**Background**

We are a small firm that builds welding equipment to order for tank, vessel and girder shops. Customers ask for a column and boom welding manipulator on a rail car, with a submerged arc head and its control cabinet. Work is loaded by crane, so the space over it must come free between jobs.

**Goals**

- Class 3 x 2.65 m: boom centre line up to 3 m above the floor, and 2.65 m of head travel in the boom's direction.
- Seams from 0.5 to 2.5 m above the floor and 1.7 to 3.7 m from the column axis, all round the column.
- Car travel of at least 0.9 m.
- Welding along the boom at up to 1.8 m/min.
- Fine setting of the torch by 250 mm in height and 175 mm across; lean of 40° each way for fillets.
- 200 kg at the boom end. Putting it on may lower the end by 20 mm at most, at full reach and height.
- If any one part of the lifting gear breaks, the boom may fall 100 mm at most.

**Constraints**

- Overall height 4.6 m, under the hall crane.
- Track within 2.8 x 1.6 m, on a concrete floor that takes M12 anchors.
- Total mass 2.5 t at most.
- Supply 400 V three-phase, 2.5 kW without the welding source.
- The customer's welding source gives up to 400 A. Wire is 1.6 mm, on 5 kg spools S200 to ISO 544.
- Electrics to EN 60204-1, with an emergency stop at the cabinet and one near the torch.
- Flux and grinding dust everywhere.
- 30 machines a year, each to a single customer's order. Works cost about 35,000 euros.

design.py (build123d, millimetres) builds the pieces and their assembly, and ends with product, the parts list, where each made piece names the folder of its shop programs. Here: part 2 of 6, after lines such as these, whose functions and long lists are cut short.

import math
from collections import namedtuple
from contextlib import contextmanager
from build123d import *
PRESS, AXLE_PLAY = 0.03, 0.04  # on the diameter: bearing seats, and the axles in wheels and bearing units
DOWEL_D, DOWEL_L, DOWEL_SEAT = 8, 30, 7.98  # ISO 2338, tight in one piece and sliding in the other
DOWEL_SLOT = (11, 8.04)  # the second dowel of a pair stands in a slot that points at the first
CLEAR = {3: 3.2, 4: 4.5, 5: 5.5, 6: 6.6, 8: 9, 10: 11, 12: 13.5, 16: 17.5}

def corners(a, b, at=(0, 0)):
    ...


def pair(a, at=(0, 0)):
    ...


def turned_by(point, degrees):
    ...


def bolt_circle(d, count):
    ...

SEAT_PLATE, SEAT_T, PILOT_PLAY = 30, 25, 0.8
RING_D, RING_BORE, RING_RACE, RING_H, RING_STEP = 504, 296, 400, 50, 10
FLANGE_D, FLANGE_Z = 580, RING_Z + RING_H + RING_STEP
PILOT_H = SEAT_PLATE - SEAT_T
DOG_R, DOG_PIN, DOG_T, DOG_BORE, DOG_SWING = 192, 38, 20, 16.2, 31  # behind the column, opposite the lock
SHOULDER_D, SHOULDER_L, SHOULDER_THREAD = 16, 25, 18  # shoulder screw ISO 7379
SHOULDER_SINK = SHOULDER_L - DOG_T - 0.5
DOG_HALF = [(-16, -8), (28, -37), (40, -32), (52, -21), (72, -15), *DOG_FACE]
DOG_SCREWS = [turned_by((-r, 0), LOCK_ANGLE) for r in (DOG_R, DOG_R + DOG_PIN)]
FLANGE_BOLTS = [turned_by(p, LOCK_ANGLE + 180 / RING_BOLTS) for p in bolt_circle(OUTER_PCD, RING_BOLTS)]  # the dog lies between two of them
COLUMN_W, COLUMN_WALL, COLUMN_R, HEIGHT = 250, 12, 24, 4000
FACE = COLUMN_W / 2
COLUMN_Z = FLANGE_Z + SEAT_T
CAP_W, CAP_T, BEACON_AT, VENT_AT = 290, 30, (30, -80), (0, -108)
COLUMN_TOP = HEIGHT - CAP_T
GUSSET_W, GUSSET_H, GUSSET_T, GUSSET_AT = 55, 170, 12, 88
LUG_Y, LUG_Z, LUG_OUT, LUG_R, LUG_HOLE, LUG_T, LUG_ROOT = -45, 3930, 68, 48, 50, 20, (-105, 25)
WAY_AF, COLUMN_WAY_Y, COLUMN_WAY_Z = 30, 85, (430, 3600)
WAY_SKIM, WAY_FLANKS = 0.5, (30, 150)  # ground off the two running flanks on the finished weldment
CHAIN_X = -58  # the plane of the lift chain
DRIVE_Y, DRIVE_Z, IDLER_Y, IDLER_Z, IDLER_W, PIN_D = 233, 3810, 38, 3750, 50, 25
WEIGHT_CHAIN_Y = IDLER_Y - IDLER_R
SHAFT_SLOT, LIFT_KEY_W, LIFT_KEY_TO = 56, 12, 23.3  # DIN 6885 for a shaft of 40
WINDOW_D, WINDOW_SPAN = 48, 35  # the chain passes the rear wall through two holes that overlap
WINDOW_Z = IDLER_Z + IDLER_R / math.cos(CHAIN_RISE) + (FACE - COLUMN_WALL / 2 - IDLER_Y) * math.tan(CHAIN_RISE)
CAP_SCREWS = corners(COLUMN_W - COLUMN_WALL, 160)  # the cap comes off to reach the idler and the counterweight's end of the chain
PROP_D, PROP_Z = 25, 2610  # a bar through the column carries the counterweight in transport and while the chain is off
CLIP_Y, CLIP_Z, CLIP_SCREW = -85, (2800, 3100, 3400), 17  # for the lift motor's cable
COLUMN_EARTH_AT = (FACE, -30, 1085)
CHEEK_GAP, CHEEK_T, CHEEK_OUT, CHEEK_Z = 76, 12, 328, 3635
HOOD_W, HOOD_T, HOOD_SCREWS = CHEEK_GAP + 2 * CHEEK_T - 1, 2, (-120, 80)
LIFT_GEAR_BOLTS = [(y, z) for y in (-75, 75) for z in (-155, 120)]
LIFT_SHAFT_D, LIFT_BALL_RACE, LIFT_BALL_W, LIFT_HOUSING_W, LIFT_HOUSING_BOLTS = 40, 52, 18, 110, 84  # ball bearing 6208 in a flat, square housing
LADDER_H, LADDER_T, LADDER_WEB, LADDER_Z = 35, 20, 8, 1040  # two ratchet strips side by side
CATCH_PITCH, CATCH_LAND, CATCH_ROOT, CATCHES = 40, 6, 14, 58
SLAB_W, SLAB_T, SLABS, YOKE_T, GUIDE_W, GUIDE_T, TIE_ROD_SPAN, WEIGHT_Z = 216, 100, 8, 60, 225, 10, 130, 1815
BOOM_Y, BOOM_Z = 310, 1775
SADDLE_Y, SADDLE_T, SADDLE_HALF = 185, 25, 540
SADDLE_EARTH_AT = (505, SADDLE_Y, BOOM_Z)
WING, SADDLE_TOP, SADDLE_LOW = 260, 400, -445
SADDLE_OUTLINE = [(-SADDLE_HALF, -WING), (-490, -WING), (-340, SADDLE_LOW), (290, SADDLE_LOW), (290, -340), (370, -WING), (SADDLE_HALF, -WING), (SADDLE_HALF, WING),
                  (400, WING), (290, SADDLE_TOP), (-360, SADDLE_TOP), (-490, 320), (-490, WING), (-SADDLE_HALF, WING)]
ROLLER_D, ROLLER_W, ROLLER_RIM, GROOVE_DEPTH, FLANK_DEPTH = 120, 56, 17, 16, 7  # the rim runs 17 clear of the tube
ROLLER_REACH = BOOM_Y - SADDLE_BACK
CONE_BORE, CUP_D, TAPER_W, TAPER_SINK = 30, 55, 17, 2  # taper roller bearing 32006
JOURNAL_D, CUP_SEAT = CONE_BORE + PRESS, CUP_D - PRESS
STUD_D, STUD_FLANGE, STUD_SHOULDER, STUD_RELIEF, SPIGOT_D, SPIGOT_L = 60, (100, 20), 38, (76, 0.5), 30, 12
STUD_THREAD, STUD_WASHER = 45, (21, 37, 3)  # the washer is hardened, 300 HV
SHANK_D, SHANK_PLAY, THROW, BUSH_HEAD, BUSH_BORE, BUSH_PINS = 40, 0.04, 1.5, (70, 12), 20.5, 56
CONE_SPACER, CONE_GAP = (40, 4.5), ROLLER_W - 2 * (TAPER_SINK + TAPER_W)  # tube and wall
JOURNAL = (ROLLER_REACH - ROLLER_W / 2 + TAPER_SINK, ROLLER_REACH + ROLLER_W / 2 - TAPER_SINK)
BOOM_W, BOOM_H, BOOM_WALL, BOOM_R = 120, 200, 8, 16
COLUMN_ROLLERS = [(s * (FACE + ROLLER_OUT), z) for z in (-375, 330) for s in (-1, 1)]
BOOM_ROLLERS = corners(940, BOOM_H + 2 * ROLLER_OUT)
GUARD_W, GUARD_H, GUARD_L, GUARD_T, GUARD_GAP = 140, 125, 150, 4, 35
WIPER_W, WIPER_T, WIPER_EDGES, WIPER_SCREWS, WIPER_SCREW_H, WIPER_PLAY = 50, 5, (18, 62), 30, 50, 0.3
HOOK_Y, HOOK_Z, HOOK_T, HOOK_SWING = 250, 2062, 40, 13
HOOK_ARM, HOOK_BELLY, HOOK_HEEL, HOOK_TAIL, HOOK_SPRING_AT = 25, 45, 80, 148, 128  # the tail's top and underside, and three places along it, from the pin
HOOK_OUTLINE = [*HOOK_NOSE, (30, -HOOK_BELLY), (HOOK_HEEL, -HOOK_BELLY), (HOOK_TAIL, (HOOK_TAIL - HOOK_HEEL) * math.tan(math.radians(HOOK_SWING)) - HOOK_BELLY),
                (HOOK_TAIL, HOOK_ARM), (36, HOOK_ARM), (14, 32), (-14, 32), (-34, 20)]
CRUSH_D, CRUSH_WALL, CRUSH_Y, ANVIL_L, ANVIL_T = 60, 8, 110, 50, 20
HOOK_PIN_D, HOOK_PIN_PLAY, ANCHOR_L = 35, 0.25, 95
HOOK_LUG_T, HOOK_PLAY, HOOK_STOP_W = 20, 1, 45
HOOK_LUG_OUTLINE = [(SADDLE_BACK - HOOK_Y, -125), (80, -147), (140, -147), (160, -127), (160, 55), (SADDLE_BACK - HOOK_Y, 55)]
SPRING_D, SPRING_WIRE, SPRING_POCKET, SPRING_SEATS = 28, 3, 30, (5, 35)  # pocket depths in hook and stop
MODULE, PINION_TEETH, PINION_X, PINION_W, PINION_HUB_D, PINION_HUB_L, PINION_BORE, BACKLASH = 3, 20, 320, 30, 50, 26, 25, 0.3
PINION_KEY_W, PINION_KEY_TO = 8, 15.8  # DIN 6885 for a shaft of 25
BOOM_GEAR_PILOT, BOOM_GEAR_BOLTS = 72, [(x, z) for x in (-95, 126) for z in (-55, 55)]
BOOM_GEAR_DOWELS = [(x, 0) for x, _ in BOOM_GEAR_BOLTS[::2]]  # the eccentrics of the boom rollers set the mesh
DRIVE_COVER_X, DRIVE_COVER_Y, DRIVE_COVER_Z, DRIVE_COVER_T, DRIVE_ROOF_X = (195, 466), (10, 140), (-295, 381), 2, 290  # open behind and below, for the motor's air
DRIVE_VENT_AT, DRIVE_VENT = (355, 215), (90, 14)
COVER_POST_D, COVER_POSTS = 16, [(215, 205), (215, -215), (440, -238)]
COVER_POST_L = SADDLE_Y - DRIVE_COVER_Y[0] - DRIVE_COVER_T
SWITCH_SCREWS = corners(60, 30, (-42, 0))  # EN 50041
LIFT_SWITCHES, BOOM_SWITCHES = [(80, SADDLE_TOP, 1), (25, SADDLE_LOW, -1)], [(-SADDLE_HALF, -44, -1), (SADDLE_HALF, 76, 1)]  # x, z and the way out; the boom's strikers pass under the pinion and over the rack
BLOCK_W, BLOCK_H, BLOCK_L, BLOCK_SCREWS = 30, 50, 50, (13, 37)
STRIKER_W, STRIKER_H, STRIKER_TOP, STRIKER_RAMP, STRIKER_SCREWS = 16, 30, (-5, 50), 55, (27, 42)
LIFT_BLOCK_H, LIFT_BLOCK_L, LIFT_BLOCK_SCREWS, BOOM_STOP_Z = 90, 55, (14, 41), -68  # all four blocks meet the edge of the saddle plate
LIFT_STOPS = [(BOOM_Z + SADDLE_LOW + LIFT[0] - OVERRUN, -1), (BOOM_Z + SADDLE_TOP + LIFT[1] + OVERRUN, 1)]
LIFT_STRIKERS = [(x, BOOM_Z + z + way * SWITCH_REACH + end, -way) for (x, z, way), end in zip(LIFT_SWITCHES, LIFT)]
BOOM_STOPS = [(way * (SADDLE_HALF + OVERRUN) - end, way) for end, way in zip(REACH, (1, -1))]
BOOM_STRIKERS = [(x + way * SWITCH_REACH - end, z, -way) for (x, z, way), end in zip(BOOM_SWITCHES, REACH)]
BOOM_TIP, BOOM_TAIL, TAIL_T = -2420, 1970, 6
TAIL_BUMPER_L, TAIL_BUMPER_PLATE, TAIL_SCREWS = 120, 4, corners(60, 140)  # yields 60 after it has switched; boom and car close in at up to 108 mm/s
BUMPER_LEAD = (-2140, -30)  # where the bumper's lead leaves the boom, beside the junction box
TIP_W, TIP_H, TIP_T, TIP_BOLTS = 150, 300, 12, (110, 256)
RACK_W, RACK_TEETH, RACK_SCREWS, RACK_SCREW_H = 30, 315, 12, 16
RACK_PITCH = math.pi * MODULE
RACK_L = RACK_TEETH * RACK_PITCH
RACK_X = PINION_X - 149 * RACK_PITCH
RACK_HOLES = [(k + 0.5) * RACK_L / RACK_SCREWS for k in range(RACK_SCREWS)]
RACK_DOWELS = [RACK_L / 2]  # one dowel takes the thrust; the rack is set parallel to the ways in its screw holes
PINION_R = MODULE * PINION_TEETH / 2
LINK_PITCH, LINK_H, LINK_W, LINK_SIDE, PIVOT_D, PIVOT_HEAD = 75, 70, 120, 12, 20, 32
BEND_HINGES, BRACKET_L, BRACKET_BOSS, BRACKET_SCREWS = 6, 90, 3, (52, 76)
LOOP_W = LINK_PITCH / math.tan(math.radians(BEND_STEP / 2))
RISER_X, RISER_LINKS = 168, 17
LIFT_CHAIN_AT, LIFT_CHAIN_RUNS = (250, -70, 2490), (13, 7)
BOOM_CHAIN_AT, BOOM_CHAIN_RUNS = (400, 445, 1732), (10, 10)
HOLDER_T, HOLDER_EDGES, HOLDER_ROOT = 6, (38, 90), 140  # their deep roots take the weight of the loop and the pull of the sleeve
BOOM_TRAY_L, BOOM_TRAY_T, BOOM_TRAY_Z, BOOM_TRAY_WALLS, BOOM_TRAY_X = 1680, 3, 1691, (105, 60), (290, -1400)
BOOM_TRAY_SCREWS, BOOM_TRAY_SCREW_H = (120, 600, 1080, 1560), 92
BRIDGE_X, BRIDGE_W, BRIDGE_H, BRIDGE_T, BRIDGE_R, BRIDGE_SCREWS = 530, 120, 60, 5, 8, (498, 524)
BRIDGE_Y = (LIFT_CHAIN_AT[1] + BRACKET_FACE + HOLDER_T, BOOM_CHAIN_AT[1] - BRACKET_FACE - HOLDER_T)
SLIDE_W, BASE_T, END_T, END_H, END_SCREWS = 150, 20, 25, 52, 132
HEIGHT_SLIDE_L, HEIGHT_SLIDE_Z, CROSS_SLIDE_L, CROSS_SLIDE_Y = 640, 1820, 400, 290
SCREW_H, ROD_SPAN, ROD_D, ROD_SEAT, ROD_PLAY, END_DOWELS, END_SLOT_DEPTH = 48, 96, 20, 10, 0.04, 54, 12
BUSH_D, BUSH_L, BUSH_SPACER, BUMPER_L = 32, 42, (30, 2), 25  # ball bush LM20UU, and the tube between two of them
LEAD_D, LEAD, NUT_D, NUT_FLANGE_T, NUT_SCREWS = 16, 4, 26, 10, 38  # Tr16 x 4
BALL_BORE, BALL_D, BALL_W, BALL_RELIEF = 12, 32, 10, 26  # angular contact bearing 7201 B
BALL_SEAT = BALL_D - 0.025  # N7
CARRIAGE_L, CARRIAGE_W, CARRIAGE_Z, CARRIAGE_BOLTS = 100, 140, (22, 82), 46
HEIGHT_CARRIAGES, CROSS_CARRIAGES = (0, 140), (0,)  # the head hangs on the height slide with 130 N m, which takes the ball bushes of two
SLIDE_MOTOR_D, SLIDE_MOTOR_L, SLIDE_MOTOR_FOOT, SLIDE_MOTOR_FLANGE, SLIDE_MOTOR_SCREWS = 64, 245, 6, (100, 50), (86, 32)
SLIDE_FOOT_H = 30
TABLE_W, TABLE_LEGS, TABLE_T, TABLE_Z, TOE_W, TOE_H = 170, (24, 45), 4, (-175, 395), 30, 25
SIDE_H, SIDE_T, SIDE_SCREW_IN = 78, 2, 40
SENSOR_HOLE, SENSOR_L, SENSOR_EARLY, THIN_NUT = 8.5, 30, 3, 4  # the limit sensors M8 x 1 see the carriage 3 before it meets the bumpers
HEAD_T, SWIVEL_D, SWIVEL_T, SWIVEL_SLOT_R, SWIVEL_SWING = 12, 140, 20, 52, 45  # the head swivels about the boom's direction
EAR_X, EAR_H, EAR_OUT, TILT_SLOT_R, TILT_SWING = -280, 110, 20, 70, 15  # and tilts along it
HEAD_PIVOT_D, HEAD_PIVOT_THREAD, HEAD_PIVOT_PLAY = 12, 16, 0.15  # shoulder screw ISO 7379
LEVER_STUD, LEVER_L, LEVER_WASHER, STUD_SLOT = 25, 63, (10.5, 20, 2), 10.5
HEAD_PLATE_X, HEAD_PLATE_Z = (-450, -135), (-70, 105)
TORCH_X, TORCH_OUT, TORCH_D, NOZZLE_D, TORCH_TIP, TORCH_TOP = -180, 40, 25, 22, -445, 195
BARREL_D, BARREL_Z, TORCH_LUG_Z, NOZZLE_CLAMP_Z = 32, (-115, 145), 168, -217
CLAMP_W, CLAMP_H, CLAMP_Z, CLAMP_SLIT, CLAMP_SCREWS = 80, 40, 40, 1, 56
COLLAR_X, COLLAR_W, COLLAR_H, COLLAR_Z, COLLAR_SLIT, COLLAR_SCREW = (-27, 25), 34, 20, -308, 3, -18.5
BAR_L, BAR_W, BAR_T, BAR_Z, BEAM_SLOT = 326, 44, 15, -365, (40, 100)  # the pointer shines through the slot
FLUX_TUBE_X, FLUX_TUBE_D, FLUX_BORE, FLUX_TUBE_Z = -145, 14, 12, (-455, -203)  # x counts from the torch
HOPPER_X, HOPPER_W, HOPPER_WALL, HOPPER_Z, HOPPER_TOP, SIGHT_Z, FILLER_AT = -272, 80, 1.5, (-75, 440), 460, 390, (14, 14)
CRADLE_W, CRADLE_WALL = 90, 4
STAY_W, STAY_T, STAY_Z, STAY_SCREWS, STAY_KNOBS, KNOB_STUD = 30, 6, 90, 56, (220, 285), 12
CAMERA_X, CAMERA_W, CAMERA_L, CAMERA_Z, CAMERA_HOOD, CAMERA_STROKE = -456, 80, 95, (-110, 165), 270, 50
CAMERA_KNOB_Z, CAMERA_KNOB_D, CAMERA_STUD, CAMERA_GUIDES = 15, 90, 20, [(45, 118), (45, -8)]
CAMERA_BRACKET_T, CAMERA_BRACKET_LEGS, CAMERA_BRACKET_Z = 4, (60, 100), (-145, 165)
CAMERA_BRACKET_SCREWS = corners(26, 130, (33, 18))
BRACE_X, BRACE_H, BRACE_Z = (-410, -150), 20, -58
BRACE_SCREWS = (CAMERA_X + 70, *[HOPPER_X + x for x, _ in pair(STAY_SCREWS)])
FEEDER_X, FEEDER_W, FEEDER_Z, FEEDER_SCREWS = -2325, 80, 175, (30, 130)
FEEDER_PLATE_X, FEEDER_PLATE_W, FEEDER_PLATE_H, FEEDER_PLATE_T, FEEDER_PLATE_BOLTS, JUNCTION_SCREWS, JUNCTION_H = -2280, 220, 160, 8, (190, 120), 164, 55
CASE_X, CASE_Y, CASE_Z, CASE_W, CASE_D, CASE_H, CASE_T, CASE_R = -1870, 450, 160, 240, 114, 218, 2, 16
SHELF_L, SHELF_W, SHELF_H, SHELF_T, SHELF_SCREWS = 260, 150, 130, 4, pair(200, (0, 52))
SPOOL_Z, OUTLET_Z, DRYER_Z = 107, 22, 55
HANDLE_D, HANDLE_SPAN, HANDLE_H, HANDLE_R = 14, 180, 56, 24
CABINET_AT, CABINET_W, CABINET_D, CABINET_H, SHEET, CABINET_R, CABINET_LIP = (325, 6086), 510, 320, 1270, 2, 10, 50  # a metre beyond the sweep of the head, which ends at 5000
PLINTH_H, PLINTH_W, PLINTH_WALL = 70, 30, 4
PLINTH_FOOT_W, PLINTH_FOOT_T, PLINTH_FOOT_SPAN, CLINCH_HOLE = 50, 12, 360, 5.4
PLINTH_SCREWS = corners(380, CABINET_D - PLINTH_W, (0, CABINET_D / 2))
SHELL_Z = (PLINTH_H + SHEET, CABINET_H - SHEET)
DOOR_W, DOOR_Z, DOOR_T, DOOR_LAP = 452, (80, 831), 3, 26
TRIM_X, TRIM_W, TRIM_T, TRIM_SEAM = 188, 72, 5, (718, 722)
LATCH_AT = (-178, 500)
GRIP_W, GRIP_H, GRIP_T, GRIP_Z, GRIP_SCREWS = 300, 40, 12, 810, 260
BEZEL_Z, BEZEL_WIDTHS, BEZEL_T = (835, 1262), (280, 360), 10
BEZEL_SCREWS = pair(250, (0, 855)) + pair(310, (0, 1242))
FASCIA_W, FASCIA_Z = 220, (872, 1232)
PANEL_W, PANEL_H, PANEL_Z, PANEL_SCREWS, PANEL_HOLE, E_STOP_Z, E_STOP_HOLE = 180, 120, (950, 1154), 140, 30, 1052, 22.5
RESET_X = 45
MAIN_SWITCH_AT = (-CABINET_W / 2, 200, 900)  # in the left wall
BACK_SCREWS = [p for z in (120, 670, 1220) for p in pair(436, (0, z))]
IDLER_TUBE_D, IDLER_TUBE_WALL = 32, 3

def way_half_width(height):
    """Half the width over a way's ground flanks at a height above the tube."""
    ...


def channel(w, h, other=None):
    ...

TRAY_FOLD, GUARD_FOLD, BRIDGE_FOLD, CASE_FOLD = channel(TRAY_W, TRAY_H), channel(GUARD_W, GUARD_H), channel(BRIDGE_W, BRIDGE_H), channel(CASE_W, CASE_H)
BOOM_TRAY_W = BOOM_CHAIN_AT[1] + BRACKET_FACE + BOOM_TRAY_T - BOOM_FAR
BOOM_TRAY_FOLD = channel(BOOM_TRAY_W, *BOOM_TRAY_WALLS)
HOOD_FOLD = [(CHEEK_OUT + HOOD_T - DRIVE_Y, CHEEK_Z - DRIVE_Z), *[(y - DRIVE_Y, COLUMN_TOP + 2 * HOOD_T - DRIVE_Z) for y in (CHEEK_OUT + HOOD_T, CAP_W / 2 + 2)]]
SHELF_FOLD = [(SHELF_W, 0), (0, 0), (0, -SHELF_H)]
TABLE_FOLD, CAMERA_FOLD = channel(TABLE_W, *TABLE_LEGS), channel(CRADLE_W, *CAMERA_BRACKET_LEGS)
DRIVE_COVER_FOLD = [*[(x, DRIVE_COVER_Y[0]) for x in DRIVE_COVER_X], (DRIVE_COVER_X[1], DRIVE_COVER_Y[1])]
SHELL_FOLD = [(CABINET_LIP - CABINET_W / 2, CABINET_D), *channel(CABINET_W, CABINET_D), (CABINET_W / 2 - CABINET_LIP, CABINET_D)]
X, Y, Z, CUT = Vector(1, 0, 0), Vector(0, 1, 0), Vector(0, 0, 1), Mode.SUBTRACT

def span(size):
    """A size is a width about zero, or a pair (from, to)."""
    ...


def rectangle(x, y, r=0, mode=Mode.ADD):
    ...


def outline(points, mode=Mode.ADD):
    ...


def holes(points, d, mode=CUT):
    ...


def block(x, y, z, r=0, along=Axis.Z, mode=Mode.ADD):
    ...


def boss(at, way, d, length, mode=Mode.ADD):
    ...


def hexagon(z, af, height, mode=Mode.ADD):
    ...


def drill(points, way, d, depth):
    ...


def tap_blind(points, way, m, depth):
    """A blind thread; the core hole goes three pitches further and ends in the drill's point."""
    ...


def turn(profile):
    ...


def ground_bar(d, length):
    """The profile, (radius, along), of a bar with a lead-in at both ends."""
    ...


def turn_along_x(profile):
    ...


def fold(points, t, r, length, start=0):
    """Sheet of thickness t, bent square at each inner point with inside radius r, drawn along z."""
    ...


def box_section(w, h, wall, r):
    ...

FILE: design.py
def make_slew_dog():
    """Meets the lock's buffers from either side and gives way by its slot, so that the column stops at half a turn each way."""
    with BuildPart() as part:
        with BuildSketch():
            outline(DOG_HALF + [(x, -y) for x, y in DOG_HALF[::-1]])
            holes([(0, 0)], DOG_BORE)
            SlotArc(Edge.make_three_point_arc(*[turned_by((DOG_PIN, 0), a) for a in (-DOG_SWING, 0, DOG_SWING)]), DOG_BORE, mode=CUT)
        extrude(amount=DOG_T)
    return part.part


# Column
FLANGE_PILOT = RING_RACE - PILOT_PLAY
FLANGE_PROFILE = [(0, -PILOT_H), (FLANGE_PILOT / 2 - 1, -PILOT_H), (FLANGE_PILOT / 2, 1 - PILOT_H), (FLANGE_PILOT / 2, 0), (FLANGE_D / 2, 0), (FLANGE_D / 2, SEAT_T), (0, SEAT_T)]


def make_column_flange():
    """z = 0 is the seat on the slewing ring."""
    with BuildPart() as part:
        turn(FLANGE_PROFILE)
        bore = COLUMN_W - 2 * COLUMN_WALL + 2
        block(bore, bore, (-PILOT_H, SEAT_T), COLUMN_R - COLUMN_WALL, mode=CUT)  # the counterweight's way in
        drill(FLANGE_BOLTS, Z, CLEAR[16], SEAT_T)
        drill([(*p, SEAT_T) for p in DOG_SCREWS], -Z, 12, SEAT_PLATE)
        drill([(*p, SEAT_T) for p in DOG_SCREWS], -Z, SHOULDER_D, SHOULDER_SINK)
    return part.part


WINDOW_HOLES = [(CHAIN_X + x, FACE, WINDOW_Z - COLUMN_Z) for x in span(WINDOW_SPAN)]


def make_column_tube():
    with BuildPart() as part:
        with BuildSketch():
            box_section(COLUMN_W, COLUMN_W, COLUMN_WALL, COLUMN_R)
        extrude(amount=COLUMN_TOP - COLUMN_Z)
        drill([(CHAIN_X, FACE, z + way * s - COLUMN_Z) for z, way in LIFT_STOPS for s in LIFT_BLOCK_SCREWS], -Y, 10, COLUMN_WALL)
        drill(WINDOW_HOLES, -Y, WINDOW_D, COLUMN_WALL + 1)
        drill([(-FACE, IDLER_Y, IDLER_Z - COLUMN_Z)], X, PIN_D, COLUMN_W)
        tap_blind([(*p, COLUMN_TOP - COLUMN_Z) for p in CAP_SCREWS], -Z, 6, 13)
        drill([(-FACE, 0, PROP_Z - COLUMN_Z)], X, PROP_D, COLUMN_W)
        drill([Vector(COLUMN_EARTH_AT) - Z * COLUMN_Z], -X, 6, COLUMN_WALL)
        drill([(FACE, CLIP_Y + CLIP_SCREW, z - COLUMN_Z) for z in CLIP_Z], -X, 5, COLUMN_WALL)
        drill([(x, FACE, z + way * s - COLUMN_Z) for x, z, way in LIFT_STRIKERS for s in STRIKER_SCREWS], -Y, 6, COLUMN_WALL)
    return part.part


def make_column_cap():
    with BuildPart() as part:
        with BuildSketch():
            rectangle(CAP_W, CAP_W, 10)
            holes([BEACON_AT, VENT_AT], 16)
            holes(CAP_SCREWS, CLEAR[6])
        extrude(amount=CAP_T)
    return part.part


def make_gusset():
    with BuildPart() as part:
        with BuildSketch():
            outline([(8, 0), (GUSSET_W, 0), (GUSSET_W, 15), (8, GUSSET_H), (0, GUSSET_H), (0, 8)])
        extrude(amount=GUSSET_T)
    return part.part


def make_lifting_lug():
    below, above = (Vector(LUG_OUT, 0) + Vector(turned_by((LUG_R, 0), a)) for a in (-55, 108))
    with BuildPart() as part:
        with BuildSketch():
            outline([(0, LUG_ROOT[0]), (below.X, below.Y), (above.X, above.Y), (0, LUG_ROOT[1])])
            holes([(LUG_OUT, 0)], 2 * LUG_R, Mode.ADD)
            holes([(LUG_OUT, 0)], LUG_HOLE)
        extrude(amount=LUG_T)
    return part.part


def make_way(length):
    """The flat toward -y is welded to the tube."""
    with BuildPart() as part:
        hexagon(0, WAY_AF, length)
        for out in (Vector(turned_by((1, 0), angle)) for angle in WAY_FLANKS):
            split(bisect_by=Plane(out * (WAY_AF / 2 - WAY_SKIM), z_dir=-out))
    return part.part


def make_catch_ladder():
    """x runs up the column; each tooth has a level ledge on top."""
    tooth = [(0, LADDER_WEB), (CATCH_ROOT, LADDER_WEB), (CATCH_PITCH - CATCH_LAND, LADDER_H), (CATCH_PITCH, LADDER_H)]
    with BuildPart() as part:
        with BuildSketch() as side:
            outline([(0, 0), *[(k * CATCH_PITCH + x, y) for k in range(CATCHES) for x, y in tooth], (CATCHES * CATCH_PITCH, 0)])
            fillet([v for v in side.vertices() if v.Y == LADDER_WEB and v.X > 0], 3)
        extrude(amount=LADDER_T)
    return part.part


def make_drive_cheek():
    with BuildPart() as part:
        with BuildSketch():
            rectangle((FACE - DRIVE_Y, CHEEK_OUT - DRIVE_Y), (CHEEK_Z - DRIVE_Z, COLUMN_TOP - DRIVE_Z))
            holes([(0, 0)], SHAFT_SLOT)
            rectangle((0, CHEEK_OUT), SHAFT_SLOT, mode=CUT)
            holes(LIFT_GEAR_BOLTS, 12)
            holes(corners(LIFT_HOUSING_BOLTS, LIFT_HOUSING_BOLTS), 10)
        extrude(amount=CHEEK_T)
        tap_blind([(CHEEK_OUT - DRIVE_Y, z, CHEEK_T / 2) for z in HOOD_SCREWS], -X, 5, 11)
    return part.part


def make_sprocket_guard():
    with BuildPart() as part:
        fold(HOOD_FOLD, HOOD_T, HOOD_T, HOOD_W, -HOOD_W / 2)
        drill([(CHEEK_OUT - DRIVE_Y, z, x) for z in HOOD_SCREWS for x in span(CHEEK_GAP + CHEEK_T)], X, CLEAR[5], HOOD_T)
    return part.part


def make_pin(d, length, m=12):
    with BuildPart() as part:
        boss((0, 0, 0), Z, d, length)
        chamfer(part.edges().filter_by(GeomType.CIRCLE), 1)
        tap_blind([(0, 0, 0)], Z, m, 2 * m)
        tap_blind([(0, 0, length)], -Z, m, 2 * m)
    return part.part


def make_idler_spacer(length):
    with BuildPart() as part:
        boss((0, 0, 0), Z, IDLER_TUBE_D, length)
        drill([(0, 0, 0)], Z, IDLER_TUBE_D - 2 * IDLER_TUBE_WALL, length)
    return part.part


def make_weight_slab():
    with BuildPart() as part:
        with BuildSketch():
            rectangle(SLAB_W, SLAB_W, 16)
            holes([(0, y) for y in span(TIE_ROD_SPAN)], CLEAR[16])
        extrude(amount=SLAB_T)
    return part.part


def make_weight_yoke():
    with BuildPart() as part:
        with BuildSketch():
            rectangle(SLAB_W, SLAB_W, 16)
            holes([(0, y) for y in span(TIE_ROD_SPAN)], CLEAR[16])
            holes([(CHAIN_X, WEIGHT_CHAIN_Y)], 16)
        extrude(amount=YOKE_T)
    return part.part


def make_weight_guide():
    """Cut to the measured bore of the column, with a notch in each side."""
    with BuildPart() as part:
        with BuildSketch():
            rectangle(GUIDE_W, GUIDE_W, 16)
            holes([(0, y) for y in span(TIE_ROD_SPAN)], 16.4)
            holes([(CHAIN_X, WEIGHT_CHAIN_Y), *bolt_circle(GUIDE_W, 4)], 24)
        extrude(amount=GUIDE_T)
    return part.part


def make_upper_chain_holder():
    with BuildPart() as part:
        with BuildSketch():
            rectangle((FACE, LIFT_CHAIN_AT[0] + LINK_H / 2), HOLDER_EDGES)
            outline([(FACE, HOLDER_EDGES[0]), (RISER_X + LINK_H / 2, HOLDER_EDGES[0]), (FACE, HOLDER_EDGES[1] - HOLDER_ROOT)])
            holes([(x, z) for x in (RISER_X, LIFT_CHAIN_AT[0]) for z in BRACKET_SCREWS], CLEAR[6])
        extrude(amount=HOLDER_T)
    return part.part


def make_lower_chain_holder():
    with BuildPart() as part:
        with BuildSketch():
            outline([(FACE, HOLDER_EDGES[0]), *[(RISER_X + LINK_H / 2, z) for z in HOLDER_EDGES], (FACE, HOLDER_EDGES[0] + HOLDER_ROOT)])
            holes([(RISER_X, z) for z in BRACKET_SCREWS], CLEAR[6])
        extrude(amount=HOLDER_T)
    return part.part


# Saddle
STUD_HOLES = [(x, z + THROW) for x, z in COLUMN_ROLLERS] + [(x + THROW, z) for x, z in BOOM_ROLLERS]
HOOK_WINDOW = ((CHAIN_X - HOOK_T / 2 - 4, CHAIN_X + HOOK_T / 2 + 4), (HOOK_Z - BOOM_Z - 126, HOOK_Z - BOOM_Z + 22))


def make_saddle_plate():
    with BuildPart() as part:
        with BuildSketch():
            outline(SADDLE_OUTLINE)
            rectangle(*HOOK_WINDOW, 3, CUT)
            holes(STUD_HOLES, SHANK_D)
            holes([(PINION_X, 0)], BOOM_GEAR_PILOT)
            holes([(SADDLE_EARTH_AT[0], 0)], 6)
            holes([(PINION_X + x, z) for x, z in BOOM_GEAR_BOLTS], 10)
            holes([(PINION_X + x, z) for x, z in BOOM_GEAR_DOWELS], DOWEL_SEAT)
            holes([(x + t, z + way * s) for x, z, way in LIFT_SWITCHES for s, t in SWITCH_SCREWS], 5)
            holes([(x + way * s, z + t) for x, z, way in BOOM_SWITCHES for s, t in SWITCH_SCREWS], 5)
        extrude(amount=SADDLE_T)
        tap_blind([(x, WING, SADDLE_T / 2) for x in BRIDGE_SCREWS], -Y, 8, 20)
    return part.part


def make_roller_guard():
    with BuildPart() as part:
        fold(GUARD_FOLD, GUARD_T, GUARD_T, GUARD_L)
        drill([(-GUARD_W / 2, GUARD_GAP + GUARD_H - WIPER_SCREW_H, ROLLER_REACH + s) for s in span(WIPER_SCREWS)], X, 4, GUARD_W)
    return part.part


def make_wiper(t, play):
    """Also the oiled felt behind it, which lies on the flanks without play."""
    flank = [(way_half_width(h - 2 * play), h) for h in (WAY_AF / 2, WAY_AF + WIPER_PLAY)]
    with BuildPart() as part:
        with BuildSketch():
            rectangle(WIPER_W, WIPER_EDGES, 3)
            outline(flank + [(-x, h) for x, h in flank[::-1]], CUT)
            holes(pair(WIPER_SCREWS, (0, WIPER_SCREW_H)), CLEAR[5])  # wide, to set it on the way
        extrude(amount=t)
    return part.part


ROLLER_FLANK = [(ROLLER_D / 2 - depth, way_half_width(ROLLER_RIM + depth) + 0.02) for depth in (FLANK_DEPTH, 0)]
ROLLER_HALF = [(ROLLER_D / 2 - GROOVE_DEPTH, ROLLER_FLANK[0][1]), *ROLLER_FLANK, (ROLLER_D / 2, ROLLER_W / 2 - 2), (ROLLER_D / 2 - 2, ROLLER_W / 2),
               (CUP_D / 2 + 1, ROLLER_W / 2), (CUP_SEAT / 2, ROLLER_W / 2 - 1), (CUP_SEAT / 2, ROLLER_W / 2 - TAPER_SINK - TAPER_W), (CUP_D / 2 - 3, ROLLER_W / 2 - TAPER_SINK - TAPER_W)]


def make_guide_roller():
    """Its groove of 60 degrees bears on both flanks of the way, in two narrow bands that scrub little."""
    with BuildPart() as part:
        turn(ROLLER_HALF + [(r, -z) for r, z in ROLLER_HALF[::-1]])
    return part.part


STUD_PROFILE = [(STUD_FLANGE[0] / 2, 0), (STUD_FLANGE[0] / 2, STUD_FLANGE[1]), (STUD_D / 2 + 2, STUD_FLANGE[1]), (STUD_D / 2, STUD_FLANGE[1] + 2),
                (STUD_D / 2, JOURNAL[0] - 10), (STUD_D / 2 - 2, JOURNAL[0] - 8), (STUD_SHOULDER / 2, JOURNAL[0] - 8), (STUD_SHOULDER / 2, JOURNAL[0]),
                (JOURNAL_D / 2, JOURNAL[0]), (JOURNAL_D / 2, JOURNAL[1] - 1.5), (CONE_BORE / 2 - 1, JOURNAL[1] - 0.5)]
STUD_RECESS = [(STUD_RELIEF[0] / 2, 0), (STUD_RELIEF[0] / 2 - 1, STUD_RELIEF[1]), (SPIGOT_D / 2 + 1, STUD_RELIEF[1]), (SPIGOT_D / 2, STUD_RELIEF[1] + 1), (SPIGOT_D / 2, SPIGOT_L + 1)]
SHANK_L = SADDLE_T - 1


def make_roller_stud():
    """The eccentric's spigot locates it and takes the shear. A bolt M20, class 10.9 at 550 N m, draws the rim of its flange onto the bare saddle;
    that lifts at 3300 N m, where the rated load gives 1970. Without bolt and eccentric, stud and roller lift off the way and come out of the guard."""
    with BuildPart() as part:
        turn([(0, STUD_RECESS[-1][1]), *STUD_RECESS[::-1], *STUD_PROFILE, (0, STUD_PROFILE[-1][1])])
        tap_blind([(0, 0, STUD_PROFILE[-1][1])], -Z, 12, 24)
        tap_blind([(0, 0, 0)], Z, 20, STUD_THREAD)
    return part.part


def make_eccentric_bush():
    """Turned by a pin spanner, it sets the roller against the way."""
    with BuildPart() as part:
        boss((0, 0, 0), -Z, *BUSH_HEAD)
        boss((0, 0, 0), Z, SHANK_D - SHANK_PLAY, SHANK_L)
        chamfer([part.edges().sort_by(Axis.Z)[k] for k in (0, -1)], 1)
        boss((-THROW, 0, 0), Z, SPIGOT_D - SHANK_PLAY, SADDLE_T + SPIGOT_L)
        chamfer(part.edges().sort_by(Axis.Z)[-1], 1)
        drill([(-THROW, 0, -BUSH_HEAD[1])], Z, BUSH_BORE, BUSH_HEAD[1] + SADDLE_T + SPIGOT_L)
        drill([(0, y, 0) for y in span(BUSH_PINS)], -Z, 6, BUSH_HEAD[1])
    return part.part


def make_cone_spacer():
    """Ground to the length that preloads the two bearings when the end screw is tight."""
    with BuildPart() as part:
        boss((0, 0, 0), Z, CONE_SPACER[0], CONE_GAP)
        drill([(0, 0, 0)], Z, CONE_SPACER[0] - 2 * CONE_SPACER[1], CONE_GAP)
    return part.part


def make_safety_hook():
    """The lift chain holds its tail up against the stop; with a slack chain the spring swings its nose into the ladder."""
    with BuildPart() as part:
        with BuildSketch() as side:
            outline(HOOK_OUTLINE)
            fillet([side.vertices().sort_by_distance((*HOOK_OUTLINE[k], 0))[0] for k in (0, 4, 8)], 15)
            holes([(0, 0)], HOOK_PIN_D)
        extrude(amount=HOOK_T)
        drill([(BOOM_Y - HOOK_Y, HOOK_ARM, HOOK_T / 2)], -Y, CLEAR[16], HOOK_ARM + HOOK_BELLY)
        drill([(HOOK_SPRING_AT, HOOK_ARM, HOOK_T / 2)], -Y, SPRING_POCKET, SPRING_SEATS[0])
    return part.part


def make_hook_lug():
    with BuildPart() as part:
        with BuildSketch():
            outline(HOOK_LUG_OUTLINE)
            holes([(0, 0)], HOOK_PIN_D)
        extrude(amount=HOOK_LUG_T)
    return part.part

def make_hook_anvil():
    with BuildPart() as part:
        block(HOOK_T + 2 * HOOK_PLAY, ANVIL_L, (-ANVIL_T, 0))
        drill([(0, 0, 0)], -Z, CLEAR[6], ANVIL_T)
    return part.part


def make_crush_ring():
    """Takes up the fall by being flattened, and is renewed with the chain after a catch."""
    with BuildPart() as part:
        boss(X * -HOOK_T / 2, X, CRUSH_D, HOOK_T)
        drill([X * -HOOK_T / 2], X, CRUSH_D - 2 * CRUSH_WALL, HOOK_T)
        drill([(0, 0, 0)], -Z, 6, CRUSH_D)
    return part.part


def make_hook_stop():
    with BuildPart() as part:
        block(HOOK_T + 2 * HOOK_PLAY, HOOK_STOP_W, (0, HOOK_STOP_W))
        drill([(0, 0, 0)], Z, SPRING_POCKET, SPRING_SEATS[1])
    return part.part


def make_hook_spring():
    with BuildPart() as part:
        boss((0, 0, 0), Z, SPRING_D, sum(SPRING_SEATS))
        drill([(0, 0, 0)], Z, SPRING_D - 2 * SPRING_WIRE, sum(SPRING_SEATS))
    return part.part


def make_pinion():
    pressure = math.radians(20)
    base, root, tip = PINION_R * math.cos(pressure), PINION_R - 1.25 * MODULE, PINION_R + MODULE
    involute = lambda r: math.tan(math.acos(base / r)) - math.acos(base / r)
    half = lambda r: math.degrees((RACK_PITCH / 2 - BACKLASH) / (2 * PINION_R) + involute(PINION_R) - involute(r))
    radii = [base + (tip - base) * (k / 5) ** 1.5 for k in range(6)]
    step = 360 / PINION_TEETH
    with BuildPart() as part:
        with BuildSketch():
            with BuildLine():
                for k in range(PINION_TEETH):
                    up, down = ([turned_by((r, 0), k * step + side * half(r)) for r in radii] for side in (-1, 1))
                    feet = [turned_by((root, 0), k * step + a) for a in (-half(base), half(base), step / 2, step - half(base))]
                    Line(feet[0], up[0])
                    Spline(*up)
                    ThreePointArc(up[-1], turned_by((tip, 0), k * step), down[-1])
                    Spline(*down)
                    Line(down[0], feet[1])
                    ThreePointArc(*feet[1:])
            make_face()
        extrude(amount=PINION_W, dir=Z)
        boss((0, 0, PINION_W), Z, PINION_HUB_D, PINION_HUB_L)
        drill([(0, 0, 0)], Z, PINION_BORE, PINION_W + PINION_HUB_L)
        chamfer(part.faces().sort_by(Axis.Z)[-1].edges(), 1)
        block((0, PINION_KEY_TO), PINION_KEY_W, (0, PINION_W + PINION_HUB_L), mode=CUT)
        drill([(0, PINION_HUB_D / 2, PINION_W + PINION_HUB_L / 2)], -Y, 6, PINION_HUB_D / 2)
    return part.part


def make_drive_cover():
    with BuildPart() as part:
        fold(DRIVE_COVER_FOLD, DRIVE_COVER_T, DRIVE_COVER_T, DRIVE_COVER_Z[1] - DRIVE_COVER_Z[0], DRIVE_COVER_Z[0])
        with BuildSketch(Plane.XZ.offset(-DRIVE_COVER_Y[0])):
            with Locations(DRIVE_VENT_AT):
                SlotOverall(*DRIVE_VENT)
            holes(COVER_POSTS, CLEAR[6] + 1, Mode.ADD)
        extrude(amount=-DRIVE_COVER_T, mode=CUT)
    return part.part


def make_drive_cover_roof():
    with BuildPart() as part:
        with BuildSketch():
            rectangle((DRIVE_ROOF_X, DRIVE_COVER_X[1]), DRIVE_COVER_Y, 2 * DRIVE_COVER_T)
        extrude(amount=DRIVE_COVER_T)
    return part.part


def make_cover_post():
    with BuildPart() as part:
        boss((0, 0, 0), Z, COVER_POST_D, COVER_POST_L)
        tap_blind([Z * COVER_POST_L], -Z, 6, 13)
    return part.part


def make_stop_block(length, height, spacing, m):
    with BuildPart() as part:
        block((0, length), BLOCK_W, (0, height))
        drill([(x, 0, 0) for x in spacing], Z, CLEAR[m], height)
    return part.part


def make_striker():
    with BuildPart() as part:
        with BuildSketch(Plane.XZ):
            outline([(STRIKER_TOP[0] - STRIKER_H * math.tan(math.radians(STRIKER_RAMP)), 0), (STRIKER_TOP[1], 0), (STRIKER_TOP[1], STRIKER_H), (STRIKER_TOP[0], STRIKER_H)])
        extrude(amount=STRIKER_W / 2, both=True)
        drill([(x, 0, 0) for x in STRIKER_SCREWS], Z, CLEAR[6], STRIKER_H)
    return part.part


def make_cable_bridge():
    with BuildPart() as part:
        fold(BRIDGE_FOLD, BRIDGE_T, BRIDGE_R, BRIDGE_Y[1] - BRIDGE_Y[0])
        drill([(x - BRIDGE_X, 0, BRIDGE_Y[1] - SADDLE_Y - SADDLE_T / 2) for x in BRIDGE_SCREWS], Y, CLEAR[8], BRIDGE_T)
    return part.part


LIFT_CHAIN_END = (LIFT_CHAIN_AT[0] + LOOP_W, LIFT_CHAIN_AT[2] - (LIFT_CHAIN_RUNS[0] - LIFT_CHAIN_RUNS[1]) * LINK_PITCH)
BRIDGE_Z = BOOM_Z + WING


def make_bridge_front_plate():
    with BuildPart() as part:
        with BuildSketch():
            rectangle(BRIDGE_W, (0, LIFT_CHAIN_END[1] + BRACKET_L - BRIDGE_Z))
            holes([(LIFT_CHAIN_END[0] - BRIDGE_X, LIFT_CHAIN_END[1] + s - BRIDGE_Z) for s in BRACKET_SCREWS], CLEAR[6])
        extrude(amount=HOLDER_T)
    return part.part


def make_bridge_rear_plate():
    with BuildPart() as part:
        with BuildSketch():
            rectangle((BOOM_CHAIN_AT[0] - BRACKET_L - BRIDGE_X, BRIDGE_W / 2), (-45, 12))
            holes([(BOOM_CHAIN_AT[0] - s - BRIDGE_X, BOOM_CHAIN_AT[2] + LOOP_W - BRIDGE_Z) for s in BRACKET_SCREWS], CLEAR[6])
        extrude(amount=HOLDER_T)
    return part.part


# Boom
def make_boom_tube():
    with BuildPart() as part:
        with BuildSketch(Plane.YZ.offset(BOOM_TIP)):
            box_section(BOOM_W, BOOM_H, BOOM_WALL, BOOM_R)
        extrude(amount=BOOM_TAIL - BOOM_TIP)
        near, far = span(BOOM_W)
        for places, d in ((RACK_HOLES, 8), (RACK_DOWELS, DOWEL_SEAT)):
            drill([(RACK_X + s, near, PINION_R + RACK_SCREW_H) for s in places], Y, d, BOOM_WALL)
        drill([(x + way * s, near, BOOM_STOP_Z) for x, way in BOOM_STOPS for s in BLOCK_SCREWS], Y, 8, BOOM_WALL)
        drill([(x + way * s, near, z) for x, z, way in BOOM_STRIKERS for s in STRIKER_SCREWS], Y, 6, BOOM_WALL)
        drill([(x, near, z) for x, z in corners(*FEEDER_PLATE_BOLTS, (FEEDER_PLATE_X, 0))], Y, 8, BOOM_WALL)
        drill([(x + s, far, BOOM_TRAY_Z + BOOM_TRAY_SCREW_H - BOOM_Z) for x in BOOM_TRAY_X for s in BOOM_TRAY_SCREWS], -Y, 6, BOOM_WALL)
        drill([(CASE_X + x, far, z) for x, z in SHELF_SCREWS], -Y, 8, BOOM_WALL)
        drill([(BUMPER_LEAD[0], near, BUMPER_LEAD[1])], Y, 12, BOOM_WALL)
    return part.part


def make_boom_tip_plate():
    with BuildPart() as part:
        with BuildSketch():
            rectangle(TIP_W, TIP_H, 8)
            holes(corners(*TIP_BOLTS), CLEAR[10])
            holes([(0, 0)], 40)  # vent
        extrude(amount=TIP_T)
    return part.part


def make_boom_tail_plate():
    with BuildPart() as part:
        with BuildSketch():
            rectangle(BOOM_W, BOOM_H, BOOM_R)
            holes(TAIL_SCREWS, 6)
            holes([(0, 0)], 10)  # for the bumper's lead
        extrude(amount=TAIL_T)
    return part.part


def make_tail_bumper():
    """Covers the ends of boom, ways and tray; its screws sit on the back plate, at the bottom of four bores."""
    side, high = BOOM_W / 2, BOOM_H / 2 + WAY_AF
    wide, low = side + BOOM_TRAY_W, BOOM_TRAY_Z + BOOM_TRAY_WALLS[1] - BOOM_Z
    with BuildPart() as part:
        with BuildSketch():
            outline([(-side, -high), (wide, -high), (wide, low), (side, low), (side, high), (-side, high)])
        extrude(amount=TAIL_BUMPER_L)
        drill(TAIL_SCREWS, Z, CLEAR[6], TAIL_BUMPER_PLATE)
        drill([(*p, TAIL_BUMPER_PLATE) for p in TAIL_SCREWS], Z, 14, TAIL_BUMPER_L)
    return part.part


def make_rack():
    """z = 0 is the pitch line; both ends lie in the middle of a gap."""
    flank = math.tan(math.radians(20))
    gap = [(RACK_PITCH / 4 + z * flank, z) for z in (-1.25 * MODULE, MODULE + 1)]
    with BuildPart() as part:
        with BuildSketch(Plane.XZ):
            rectangle((0, RACK_L), (MODULE - RACK_W, MODULE))
            with Locations(*[(k * RACK_PITCH, 0) for k in range(RACK_TEETH + 1)]):
                outline(gap + [(-x, z) for x, z in gap[::-1]], CUT)
            holes([(x, -RACK_SCREW_H) for x in RACK_HOLES], CLEAR[8])
            holes([(x, -RACK_SCREW_H) for x in RACK_DOWELS], DOWEL_D)
        extrude(amount=RACK_W / 2, both=True)
    return part.part


def make_boom_tray():
    with BuildPart() as part:
        fold(BOOM_TRAY_FOLD, BOOM_TRAY_T, BOOM_TRAY_T, BOOM_TRAY_L)
        drill([(-BOOM_TRAY_W / 2, BOOM_TRAY_SCREW_H, z) for z in BOOM_TRAY_SCREWS], X, CLEAR[6], BOOM_TRAY_T)
        drill([(BOOM_TRAY_W / 2, BOOM_CHAIN_AT[2] - BOOM_TRAY_Z, BOOM_CHAIN_AT[0] - s - BOOM_TRAY_X[0]) for s in BRACKET_SCREWS], -X, CLEAR[6], BOOM_TRAY_T)
    return part.part


def make_feeder_plate():
    x = FEEDER_X - FEEDER_PLATE_X
    with BuildPart() as part:
        with BuildSketch():
            rectangle(FEEDER_PLATE_W, FEEDER_PLATE_H, 8)
            rectangle((x - FEEDER_W / 2, x + FEEDER_W / 2), (0, FEEDER_Z + sum(FEEDER_SCREWS)), 8)
            holes(corners(*FEEDER_PLATE_BOLTS) + [(x, FEEDER_Z + z) for z in FEEDER_SCREWS], CLEAR[8])
            holes(pair(JUNCTION_SCREWS), 5)
        extrude(amount=FEEDER_PLATE_T)
    return part.part


def make_case_shelf():
    with BuildPart() as part:
        fold(SHELF_FOLD, SHELF_T, SHELF_T, SHELF_L, -SHELF_L / 2)
        drill([(0, z - CASE_Z, x) for x, z in SHELF_SCREWS], X, CLEAR[8], SHELF_T)
    return part.part


def make_case_hood():
    with BuildPart() as part:
        fold(CASE_FOLD, CASE_T, CASE_R, CASE_D, -CASE_D / 2)
        drill([(CASE_W / 2, CASE_H - DRYER_Z, 0)], -X, CLEAR[12], CASE_T)
        drill([(-CASE_W / 2, CASE_H - OUTLET_Z, 0)], X, CLEAR[12], CASE_T)
    return part.part


def make_case_side():
    with BuildPart() as part:
        with BuildSketch() as side:
            rectangle(CASE_W, (0, CASE_H))
            fillet(side.vertices().group_by(Axis.Y)[-1], CASE_R + CASE_T)
            holes([(0, SPOOL_Z)], CLEAR[12])
        extrude(amount=CASE_T)
    return part.part


def make_case_handle():
    with BuildPart() as part:
        with BuildLine(Plane.XZ):
            FilletPolyline(*[(x, HANDLE_H - z) for x, z in channel(HANDLE_SPAN, HANDLE_H)], radius=HANDLE_R)
        with BuildSketch():
            holes([(-HANDLE_SPAN / 2, 0)], HANDLE_D, Mode.ADD)
        sweep()
    return part.part


# Slides and head
def slide_base(length):
    block(length, SLIDE_W, (0, BASE_T))
    drill(corners(length - END_T, END_SCREWS), Z, 8, BASE_T)
    drill(corners(length - END_T, END_DOWELS), Z, DOWEL_SEAT, BASE_T)
    for side in (-1, 1):
        tap_blind([(x, side * SLIDE_W / 2, BASE_T / 2) for x in span(length - 2 * SIDE_SCREW_IN)], Y * -side, 5, 11)


def make_height_slide_base():
    with BuildPart() as part:
        slide_base(HEIGHT_SLIDE_L)
        drill(corners(*TIP_BOLTS[::-1], (BOOM_Z - HEIGHT_SLIDE_Z, 0)), Z, 10, BASE_T)
    return part.part


def make_cross_slide_base():
    with BuildPart() as part:
        slide_base(CROSS_SLIDE_L)
        with Locations(*[(x, y, BASE_T) for x, y in corners(CARRIAGE_BOLTS, CARRIAGE_BOLTS, (CROSS_SLIDE_Y - BOOM_Y, 0))]):
            CounterSinkHole(CLEAR[8] / 2, 9, counter_sink_angle=90)
    return part.part


def make_slide_end():
    """z = 0 is the inner face, with the seats of the rods and the bearing."""
    low = BASE_T - SCREW_H
    with BuildPart() as part:
        block(SLIDE_W, (low, low + END_H), (-END_T, 0))
        drill(pair(ROD_SPAN), -Z, ROD_D + ROD_PLAY, ROD_SEAT)
        drill([(0, 0, 0)], -Z, BALL_SEAT, BALL_W)
        chamfer(part.faces().sort_by(Axis.Z)[-1].edges().filter_by(GeomType.CIRCLE), 0.5)
        drill([(0, 0, 0)], -Z, BALL_RELIEF, END_T)
        drill([(x, low, -END_T / 2) for x in span(END_SCREWS)], Y, CLEAR[8], END_H)
        drill([(-END_DOWELS / 2, low, -END_T / 2)], Y, DOWEL_D, END_H)
        with BuildSketch(Plane((END_DOWELS / 2, low, -END_T / 2), x_dir=X, z_dir=Y)):
            SlotOverall(*DOWEL_SLOT)
        extrude(amount=END_SLOT_DEPTH, mode=CUT)
        tap_blind([(x, y, -END_T) for x, y in corners(*SLIDE_MOTOR_SCREWS)], Z, 5, 12)
    return part.part


def rod_length(slide):
    return slide - 2 * (END_T - ROD_SEAT) - 0.4


def make_guide_rod(slide):
    with BuildPart() as part:
        turn_along_x(ground_bar(ROD_D, rod_length(slide)))
    return part.part


def make_slide_foot():
    """Closes the lower bearing against flux dust."""
    with BuildPart() as part:
        block(*SLIDE_MOTOR_FLANGE, (0, SLIDE_FOOT_H))
        drill(corners(*SLIDE_MOTOR_SCREWS), Z, CLEAR[5], SLIDE_FOOT_H)
    return part.part


def make_carriage():
    """z runs along the stroke, from the face that takes the nut."""
    low, top = (z - SCREW_H for z in CARRIAGE_Z)
    with BuildPart() as part:
        block(CARRIAGE_W, (low, top), (-CARRIAGE_L, 0))
        drill(pair(ROD_SPAN), -Z, BUSH_D - PRESS, CARRIAGE_L)
        drill([(0, 0, 0)], -Z, NUT_D, CARRIAGE_L)
        chamfer([edge for k in (0, -1) for edge in part.faces().sort_by(Axis.Z)[k].edges().filter_by(GeomType.CIRCLE)], 0.5)
        tap_blind(pair(NUT_SCREWS), -Z, 5, 12)
        tap_blind([(x, top, z) for x, z in corners(CARRIAGE_BOLTS, CARRIAGE_BOLTS, (0, -CARRIAGE_L / 2))], -Y, 8, 22)
    return part.part


def make_bush_spacer():
    """Each ball bush is pressed in flush from its own face of the carriage, and the two bear on each other through this ring."""
    with BuildPart() as part:
        boss((0, 0, 0), Z, BUSH_SPACER[0], CARRIAGE_L - 2 * BUSH_L)
        drill([(0, 0, 0)], Z, BUSH_SPACER[0] - 2 * BUSH_SPACER[1], CARRIAGE_L)
    return part.part


def sensor_places(slide):
    return span(slide - 2 * (END_T + BUMPER_L + SENSOR_EARLY))


def make_slide_cover(slide, sensors=False):
    with BuildPart() as part:
        with BuildSketch():
            rectangle(slide, (0, SIDE_H), 3)
            holes(pair(slide - 2 * SIDE_SCREW_IN, (0, BASE_T / 2)), CLEAR[5])
            if sensors:
                holes([(x, SCREW_H) for x in sensor_places(slide)], SENSOR_HOLE)
        extrude(amount=SIDE_T)
    return part.part


def make_height_table():
    """Joins the two carriages, and shields rods and screw from spatter."""
    with BuildPart() as part:
        fold(TABLE_FOLD, TABLE_T, TABLE_T, TABLE_Z[1] - TABLE_Z[0], TABLE_Z[0])
        drill([(x, 0, z) for at in HEIGHT_CARRIAGES for x, z in corners(CARRIAGE_BOLTS, CARRIAGE_BOLTS, (0, at))], Y, CLEAR[8], TABLE_T)
    return part.part


def make_table_toe():
    with BuildPart() as part:
        block(TABLE_W - 4 * TABLE_T, (-TOE_W, 0), (0, TOE_H))
    return part.part


def arc_slot(r, swing):
    SlotArc(Edge.make_three_point_arc(*[turned_by((r, 0), a) for a in (-swing, 0, swing)]), STUD_SLOT, mode=CUT)


def make_swivel_base():
    with BuildPart() as part:
        boss((0, 0, 0), Z, SWIVEL_D, SWIVEL_T)
        drill([(0, 0), (SWIVEL_SLOT_R, 0)], Z, 10, SWIVEL_T)
        with Locations(*[(*p, SWIVEL_T) for p in corners(CARRIAGE_BOLTS, CARRIAGE_BOLTS)]):
            CounterSinkHole(CLEAR[8] / 2, 9, counter_sink_angle=90)
    return part.part


def make_head_foot():
    with BuildPart() as part:
        with BuildSketch():
            Circle(SWIVEL_D / 2)
            holes([(0, 0)], HEAD_PIVOT_D)
            arc_slot(SWIVEL_SLOT_R, SWIVEL_SWING)
        extrude(amount=HEAD_T)
    return part.part


def make_head_ear():
    """About the tilt pivot, which lies on the torch's axis."""
    with BuildPart() as part:
        with BuildSketch() as ear:
            rectangle((EAR_X - TORCH_X, -SWIVEL_T - HEAD_T - TORCH_X), EAR_H)
            fillet(ear.vertices().group_by(Axis.X)[0], 30)
            holes([(0, 0)], HEAD_PIVOT_D)
            arc_slot(-TILT_SLOT_R, TILT_SWING)
        extrude(amount=HEAD_T)
    return part.part


def make_head_plate():
    with BuildPart() as part:
        with BuildSketch():
            rectangle(HEAD_PLATE_X, HEAD_PLATE_Z, 15)
            holes([(TORCH_X, 0), (TORCH_X - TILT_SLOT_R, 0)], 10)
            holes(pair(CLAMP_SCREWS, (TORCH_X, CLAMP_Z)), 8)
            holes([(CAMERA_X + x, z) for x, z in CAMERA_BRACKET_SCREWS], CLEAR[5])
        extrude(amount=HEAD_T)
    return part.part


def make_hopper_cradle():
    with BuildPart() as part:
        with BuildSketch(Plane.XY.offset(HEAD_PLATE_Z[0])):
            box_section(CRADLE_W, CRADLE_W, CRADLE_WALL, 2 * CRADLE_WALL)
        extrude(amount=HEAD_PLATE_Z[1] - HEAD_PLATE_Z[0])
        drill([(x, -CRADLE_W / 2, z) for x in span(STAY_SCREWS) for z in (BRACE_Z, STAY_Z)], Y, 5, CRADLE_WALL)
    return part.part


def make_hopper_stay():
    """The hopper stands in the cradle and hangs on this by two star knobs."""
    with BuildPart() as part:
        with BuildSketch():
            rectangle(HOPPER_W, (STAY_Z - STAY_W / 2, STAY_Z + STAY_W), 5)
            rectangle(STAY_W, (STAY_Z, STAY_KNOBS[1] + STAY_W / 2), 10)
            holes(pair(STAY_SCREWS, (0, STAY_Z)), CLEAR[5])
            holes([(0, z) for z in STAY_KNOBS], CLEAR[6])
        extrude(amount=STAY_T)
    return part.part


def make_camera_bracket():
    """y = 0 is the outside of its web; the front leg lies at +x."""
    t, (low, high) = CAMERA_BRACKET_T, CAMERA_BRACKET_Z
    slots = [Plane((0, 0, CAMERA_KNOB_Z), x_dir=Z, z_dir=Y), *[Plane((CRADLE_W / 2, t + x, z), x_dir=Z, z_dir=-X) for x, z in CAMERA_GUIDES]]
    with BuildPart() as part:
        fold(CAMERA_FOLD, t, t, high - low, low)
        with BuildSketch(*slots):
            SlotCenterToCenter(CAMERA_STROKE, CLEAR[10])
        extrude(amount=t, mode=CUT)
        drill([(-CRADLE_W / 2, t + x, z) for x, z in CAMERA_BRACKET_SCREWS], X, 5, t)
        drill([(CRADLE_W / 2, t + BRACE_SCREWS[0] - CAMERA_X, BRACE_Z)], -X, 5, t)
    return part.part


def make_head_brace():
    """Ties the camera bracket to the cradle, and carries the leads past the torch."""
    with BuildPart() as part:
        with BuildSketch():
            rectangle(BRACE_X, BRACE_H, 4)
            holes([(x, 0) for x in BRACE_SCREWS], CLEAR[5])
        extrude(amount=STAY_T)
    return part.part


def make_torch_clamp():
    """One half of the insulating clamp."""
    with BuildPart() as part:
        with BuildSketch():
            rectangle(CLAMP_W, (CLAMP_SLIT / 2, TORCH_OUT))
            holes([(0, 0)], BARREL_D)
        extrude(amount=CLAMP_H / 2, both=True)
        drill(pair(CLAMP_SCREWS), Y, CLEAR[8], TORCH_OUT)
    return part.part


def make_torch_collar():
    """A slit clamp of laminate, which keeps the pointer clear of the welding current."""
    with BuildPart() as part:
        with BuildSketch():
            rectangle(COLLAR_X, COLLAR_W, 3)
            holes([(0, 0)], NOZZLE_D)
            rectangle((COLLAR_X[0], 0), COLLAR_SLIT, mode=CUT)
        extrude(amount=COLLAR_H / 2, both=True)
        drill([(COLLAR_SCREW, 0)], -Y, CLEAR[6], COLLAR_W)
        drill([(COLLAR_SCREW, 0)], Y, 6, COLLAR_W)
        drill([(0, 0)], X, 6, COLLAR_X[1])
    return part.part


def make_cross_bar():
    """Of laminate; it holds the flux tube ahead of the arc and clear of the welding current."""
    with BuildPart() as part:
        with BuildSketch():
            rectangle(BAR_L, BAR_W, 16)
            holes([(0, 0)], NOZZLE_D + 0.5)
            holes([(FLUX_TUBE_X, 0)], FLUX_TUBE_D + 0.5)
            rectangle(BEAM_SLOT, 12, 5, CUT)
        extrude(amount=BAR_T)
        drill([(0, -BAR_W / 2, BAR_T / 2)], Y, 6, BAR_W / 2)
        drill([(FLUX_TUBE_X, 0, BAR_T / 2)], -X, 6, BAR_W)
    return part.part


# Control cabinet
def make_plinth_rail():
    with BuildPart() as part:
        with BuildSketch(Plane.YZ):
            box_section(PLINTH_W, PLINTH_H, PLINTH_WALL, 2 * PLINTH_WALL)
        extrude(amount=CABINET_W / 2, both=True)
        mitre(CABINET_W)
        drill([(x, 0, PLINTH_H / 2) for x, _ in PLINTH_SCREWS[::2]], -Z, 4, PLINTH_WALL)
    return part.part


def make_plinth_side():
    with BuildPart() as part:
        with BuildSketch(Plane.YZ):
            box_section(PLINTH_W, PLINTH_H, PLINTH_WALL, 2 * PLINTH_WALL)
        extrude(amount=CABINET_D / 2, both=True)
        mitre(CABINET_D)
    return part.part


def mitre(length):
    for end in (-1, 1):
        split(bisect_by=Plane((end * (length - PLINTH_W) / 2, 0, 0), z_dir=(-end, -1, 0)))


def make_plinth_foot():
    with BuildPart() as part:
        with BuildSketch():
            rectangle(PLINTH_FOOT_W, CABINET_D - 2 * PLINTH_W)
            holes([(0, 0)], CLEAR[12])
        extrude(amount=PLINTH_FOOT_T)
    return part.part


def make_cabinet_shell():
    with BuildPart() as part:
        fold(SHELL_FOLD, SHEET, CABINET_R, SHELL_Z[1] - SHELL_Z[0], SHELL_Z[0])
        block(DOOR_W - 2 * DOOR_LAP, (-1, SHEET + 1), (DOOR_Z[0] + DOOR_LAP, DOOR_Z[1] - DOOR_LAP), 8, Axis.Y, CUT)
        drill([(x, 0, z) for x, z in BEZEL_SCREWS], Y, CLINCH_HOLE, SHEET)
        drill([(x, 0, z) for z in PANEL_Z for x in span(PANEL_SCREWS)], Y, CLEAR[4], SHEET)
        drill([(0, 0, z) for z in PANEL_Z], Y, PANEL_HOLE, SHEET)
        drill([(x, 0, E_STOP_Z) for x in (0, RESET_X)], Y, E_STOP_HOLE, SHEET)
        drill([MAIN_SWITCH_AT], X, E_STOP_HOLE, SHEET)
        drill([(x, CABINET_D, z) for x, z in BACK_SCREWS], -Y, CLINCH_HOLE, SHEET)
    return part.part


def make_cabinet_floor():
    with BuildPart() as part:
        with BuildSketch():
            rectangle(CABINET_W, (0, CABINET_D), CABINET_R + SHEET)
            holes(PLINTH_SCREWS, CLEAR[4])
            holes(pair(PLINTH_FOOT_SPAN, (0, CABINET_D / 2)), 36)  # to reach the anchors
        extrude(amount=SHEET)
    return part.part


def make_cabinet_roof():
    with BuildPart() as part:
        with BuildSketch():
            rectangle(CABINET_W, (0, CABINET_D), CABINET_R + SHEET)
        extrude(amount=SHEET)
    return part.part


def make_cabinet_door():
    with BuildPart() as part:
        with BuildSketch():
            rectangle(DOOR_W, DOOR_Z, 3)
            holes(pair(GRIP_SCREWS, (0, GRIP_Z)), 4)
            holes([LATCH_AT], E_STOP_HOLE)
        extrude(amount=DOOR_T)
    return part.part


def make_door_trim(z, latch=False):
    """The raised strips on both sides of the door."""
    with BuildPart() as part:
        with BuildSketch():
            rectangle(TRIM_W, z, 3)
            if latch:
                holes([(LATCH_AT[0] + TRIM_X, LATCH_AT[1])], E_STOP_HOLE)
        extrude(amount=TRIM_T)
    return part.part


def make_cabinet_grip():
    with BuildPart() as part:
        with BuildSketch():
            rectangle(GRIP_W, GRIP_H)
            holes(pair(GRIP_SCREWS), CLEAR[4])
        extrude(amount=GRIP_T)
    return part.part


def make_bezel():
    with BuildPart() as part:
        with BuildSketch() as front:
            outline(pair(BEZEL_WIDTHS[0], (0, BEZEL_Z[0])) + pair(BEZEL_WIDTHS[1], (0, BEZEL_Z[1]))[::-1])
            fillet(front.vertices(), 8)
            rectangle(FASCIA_W + 1, (FASCIA_Z[0] - 0.5, FASCIA_Z[1] + 0.5), 5, CUT)
            holes(BEZEL_SCREWS, CLEAR[4])
        extrude(amount=BEZEL_T)
    return part.part
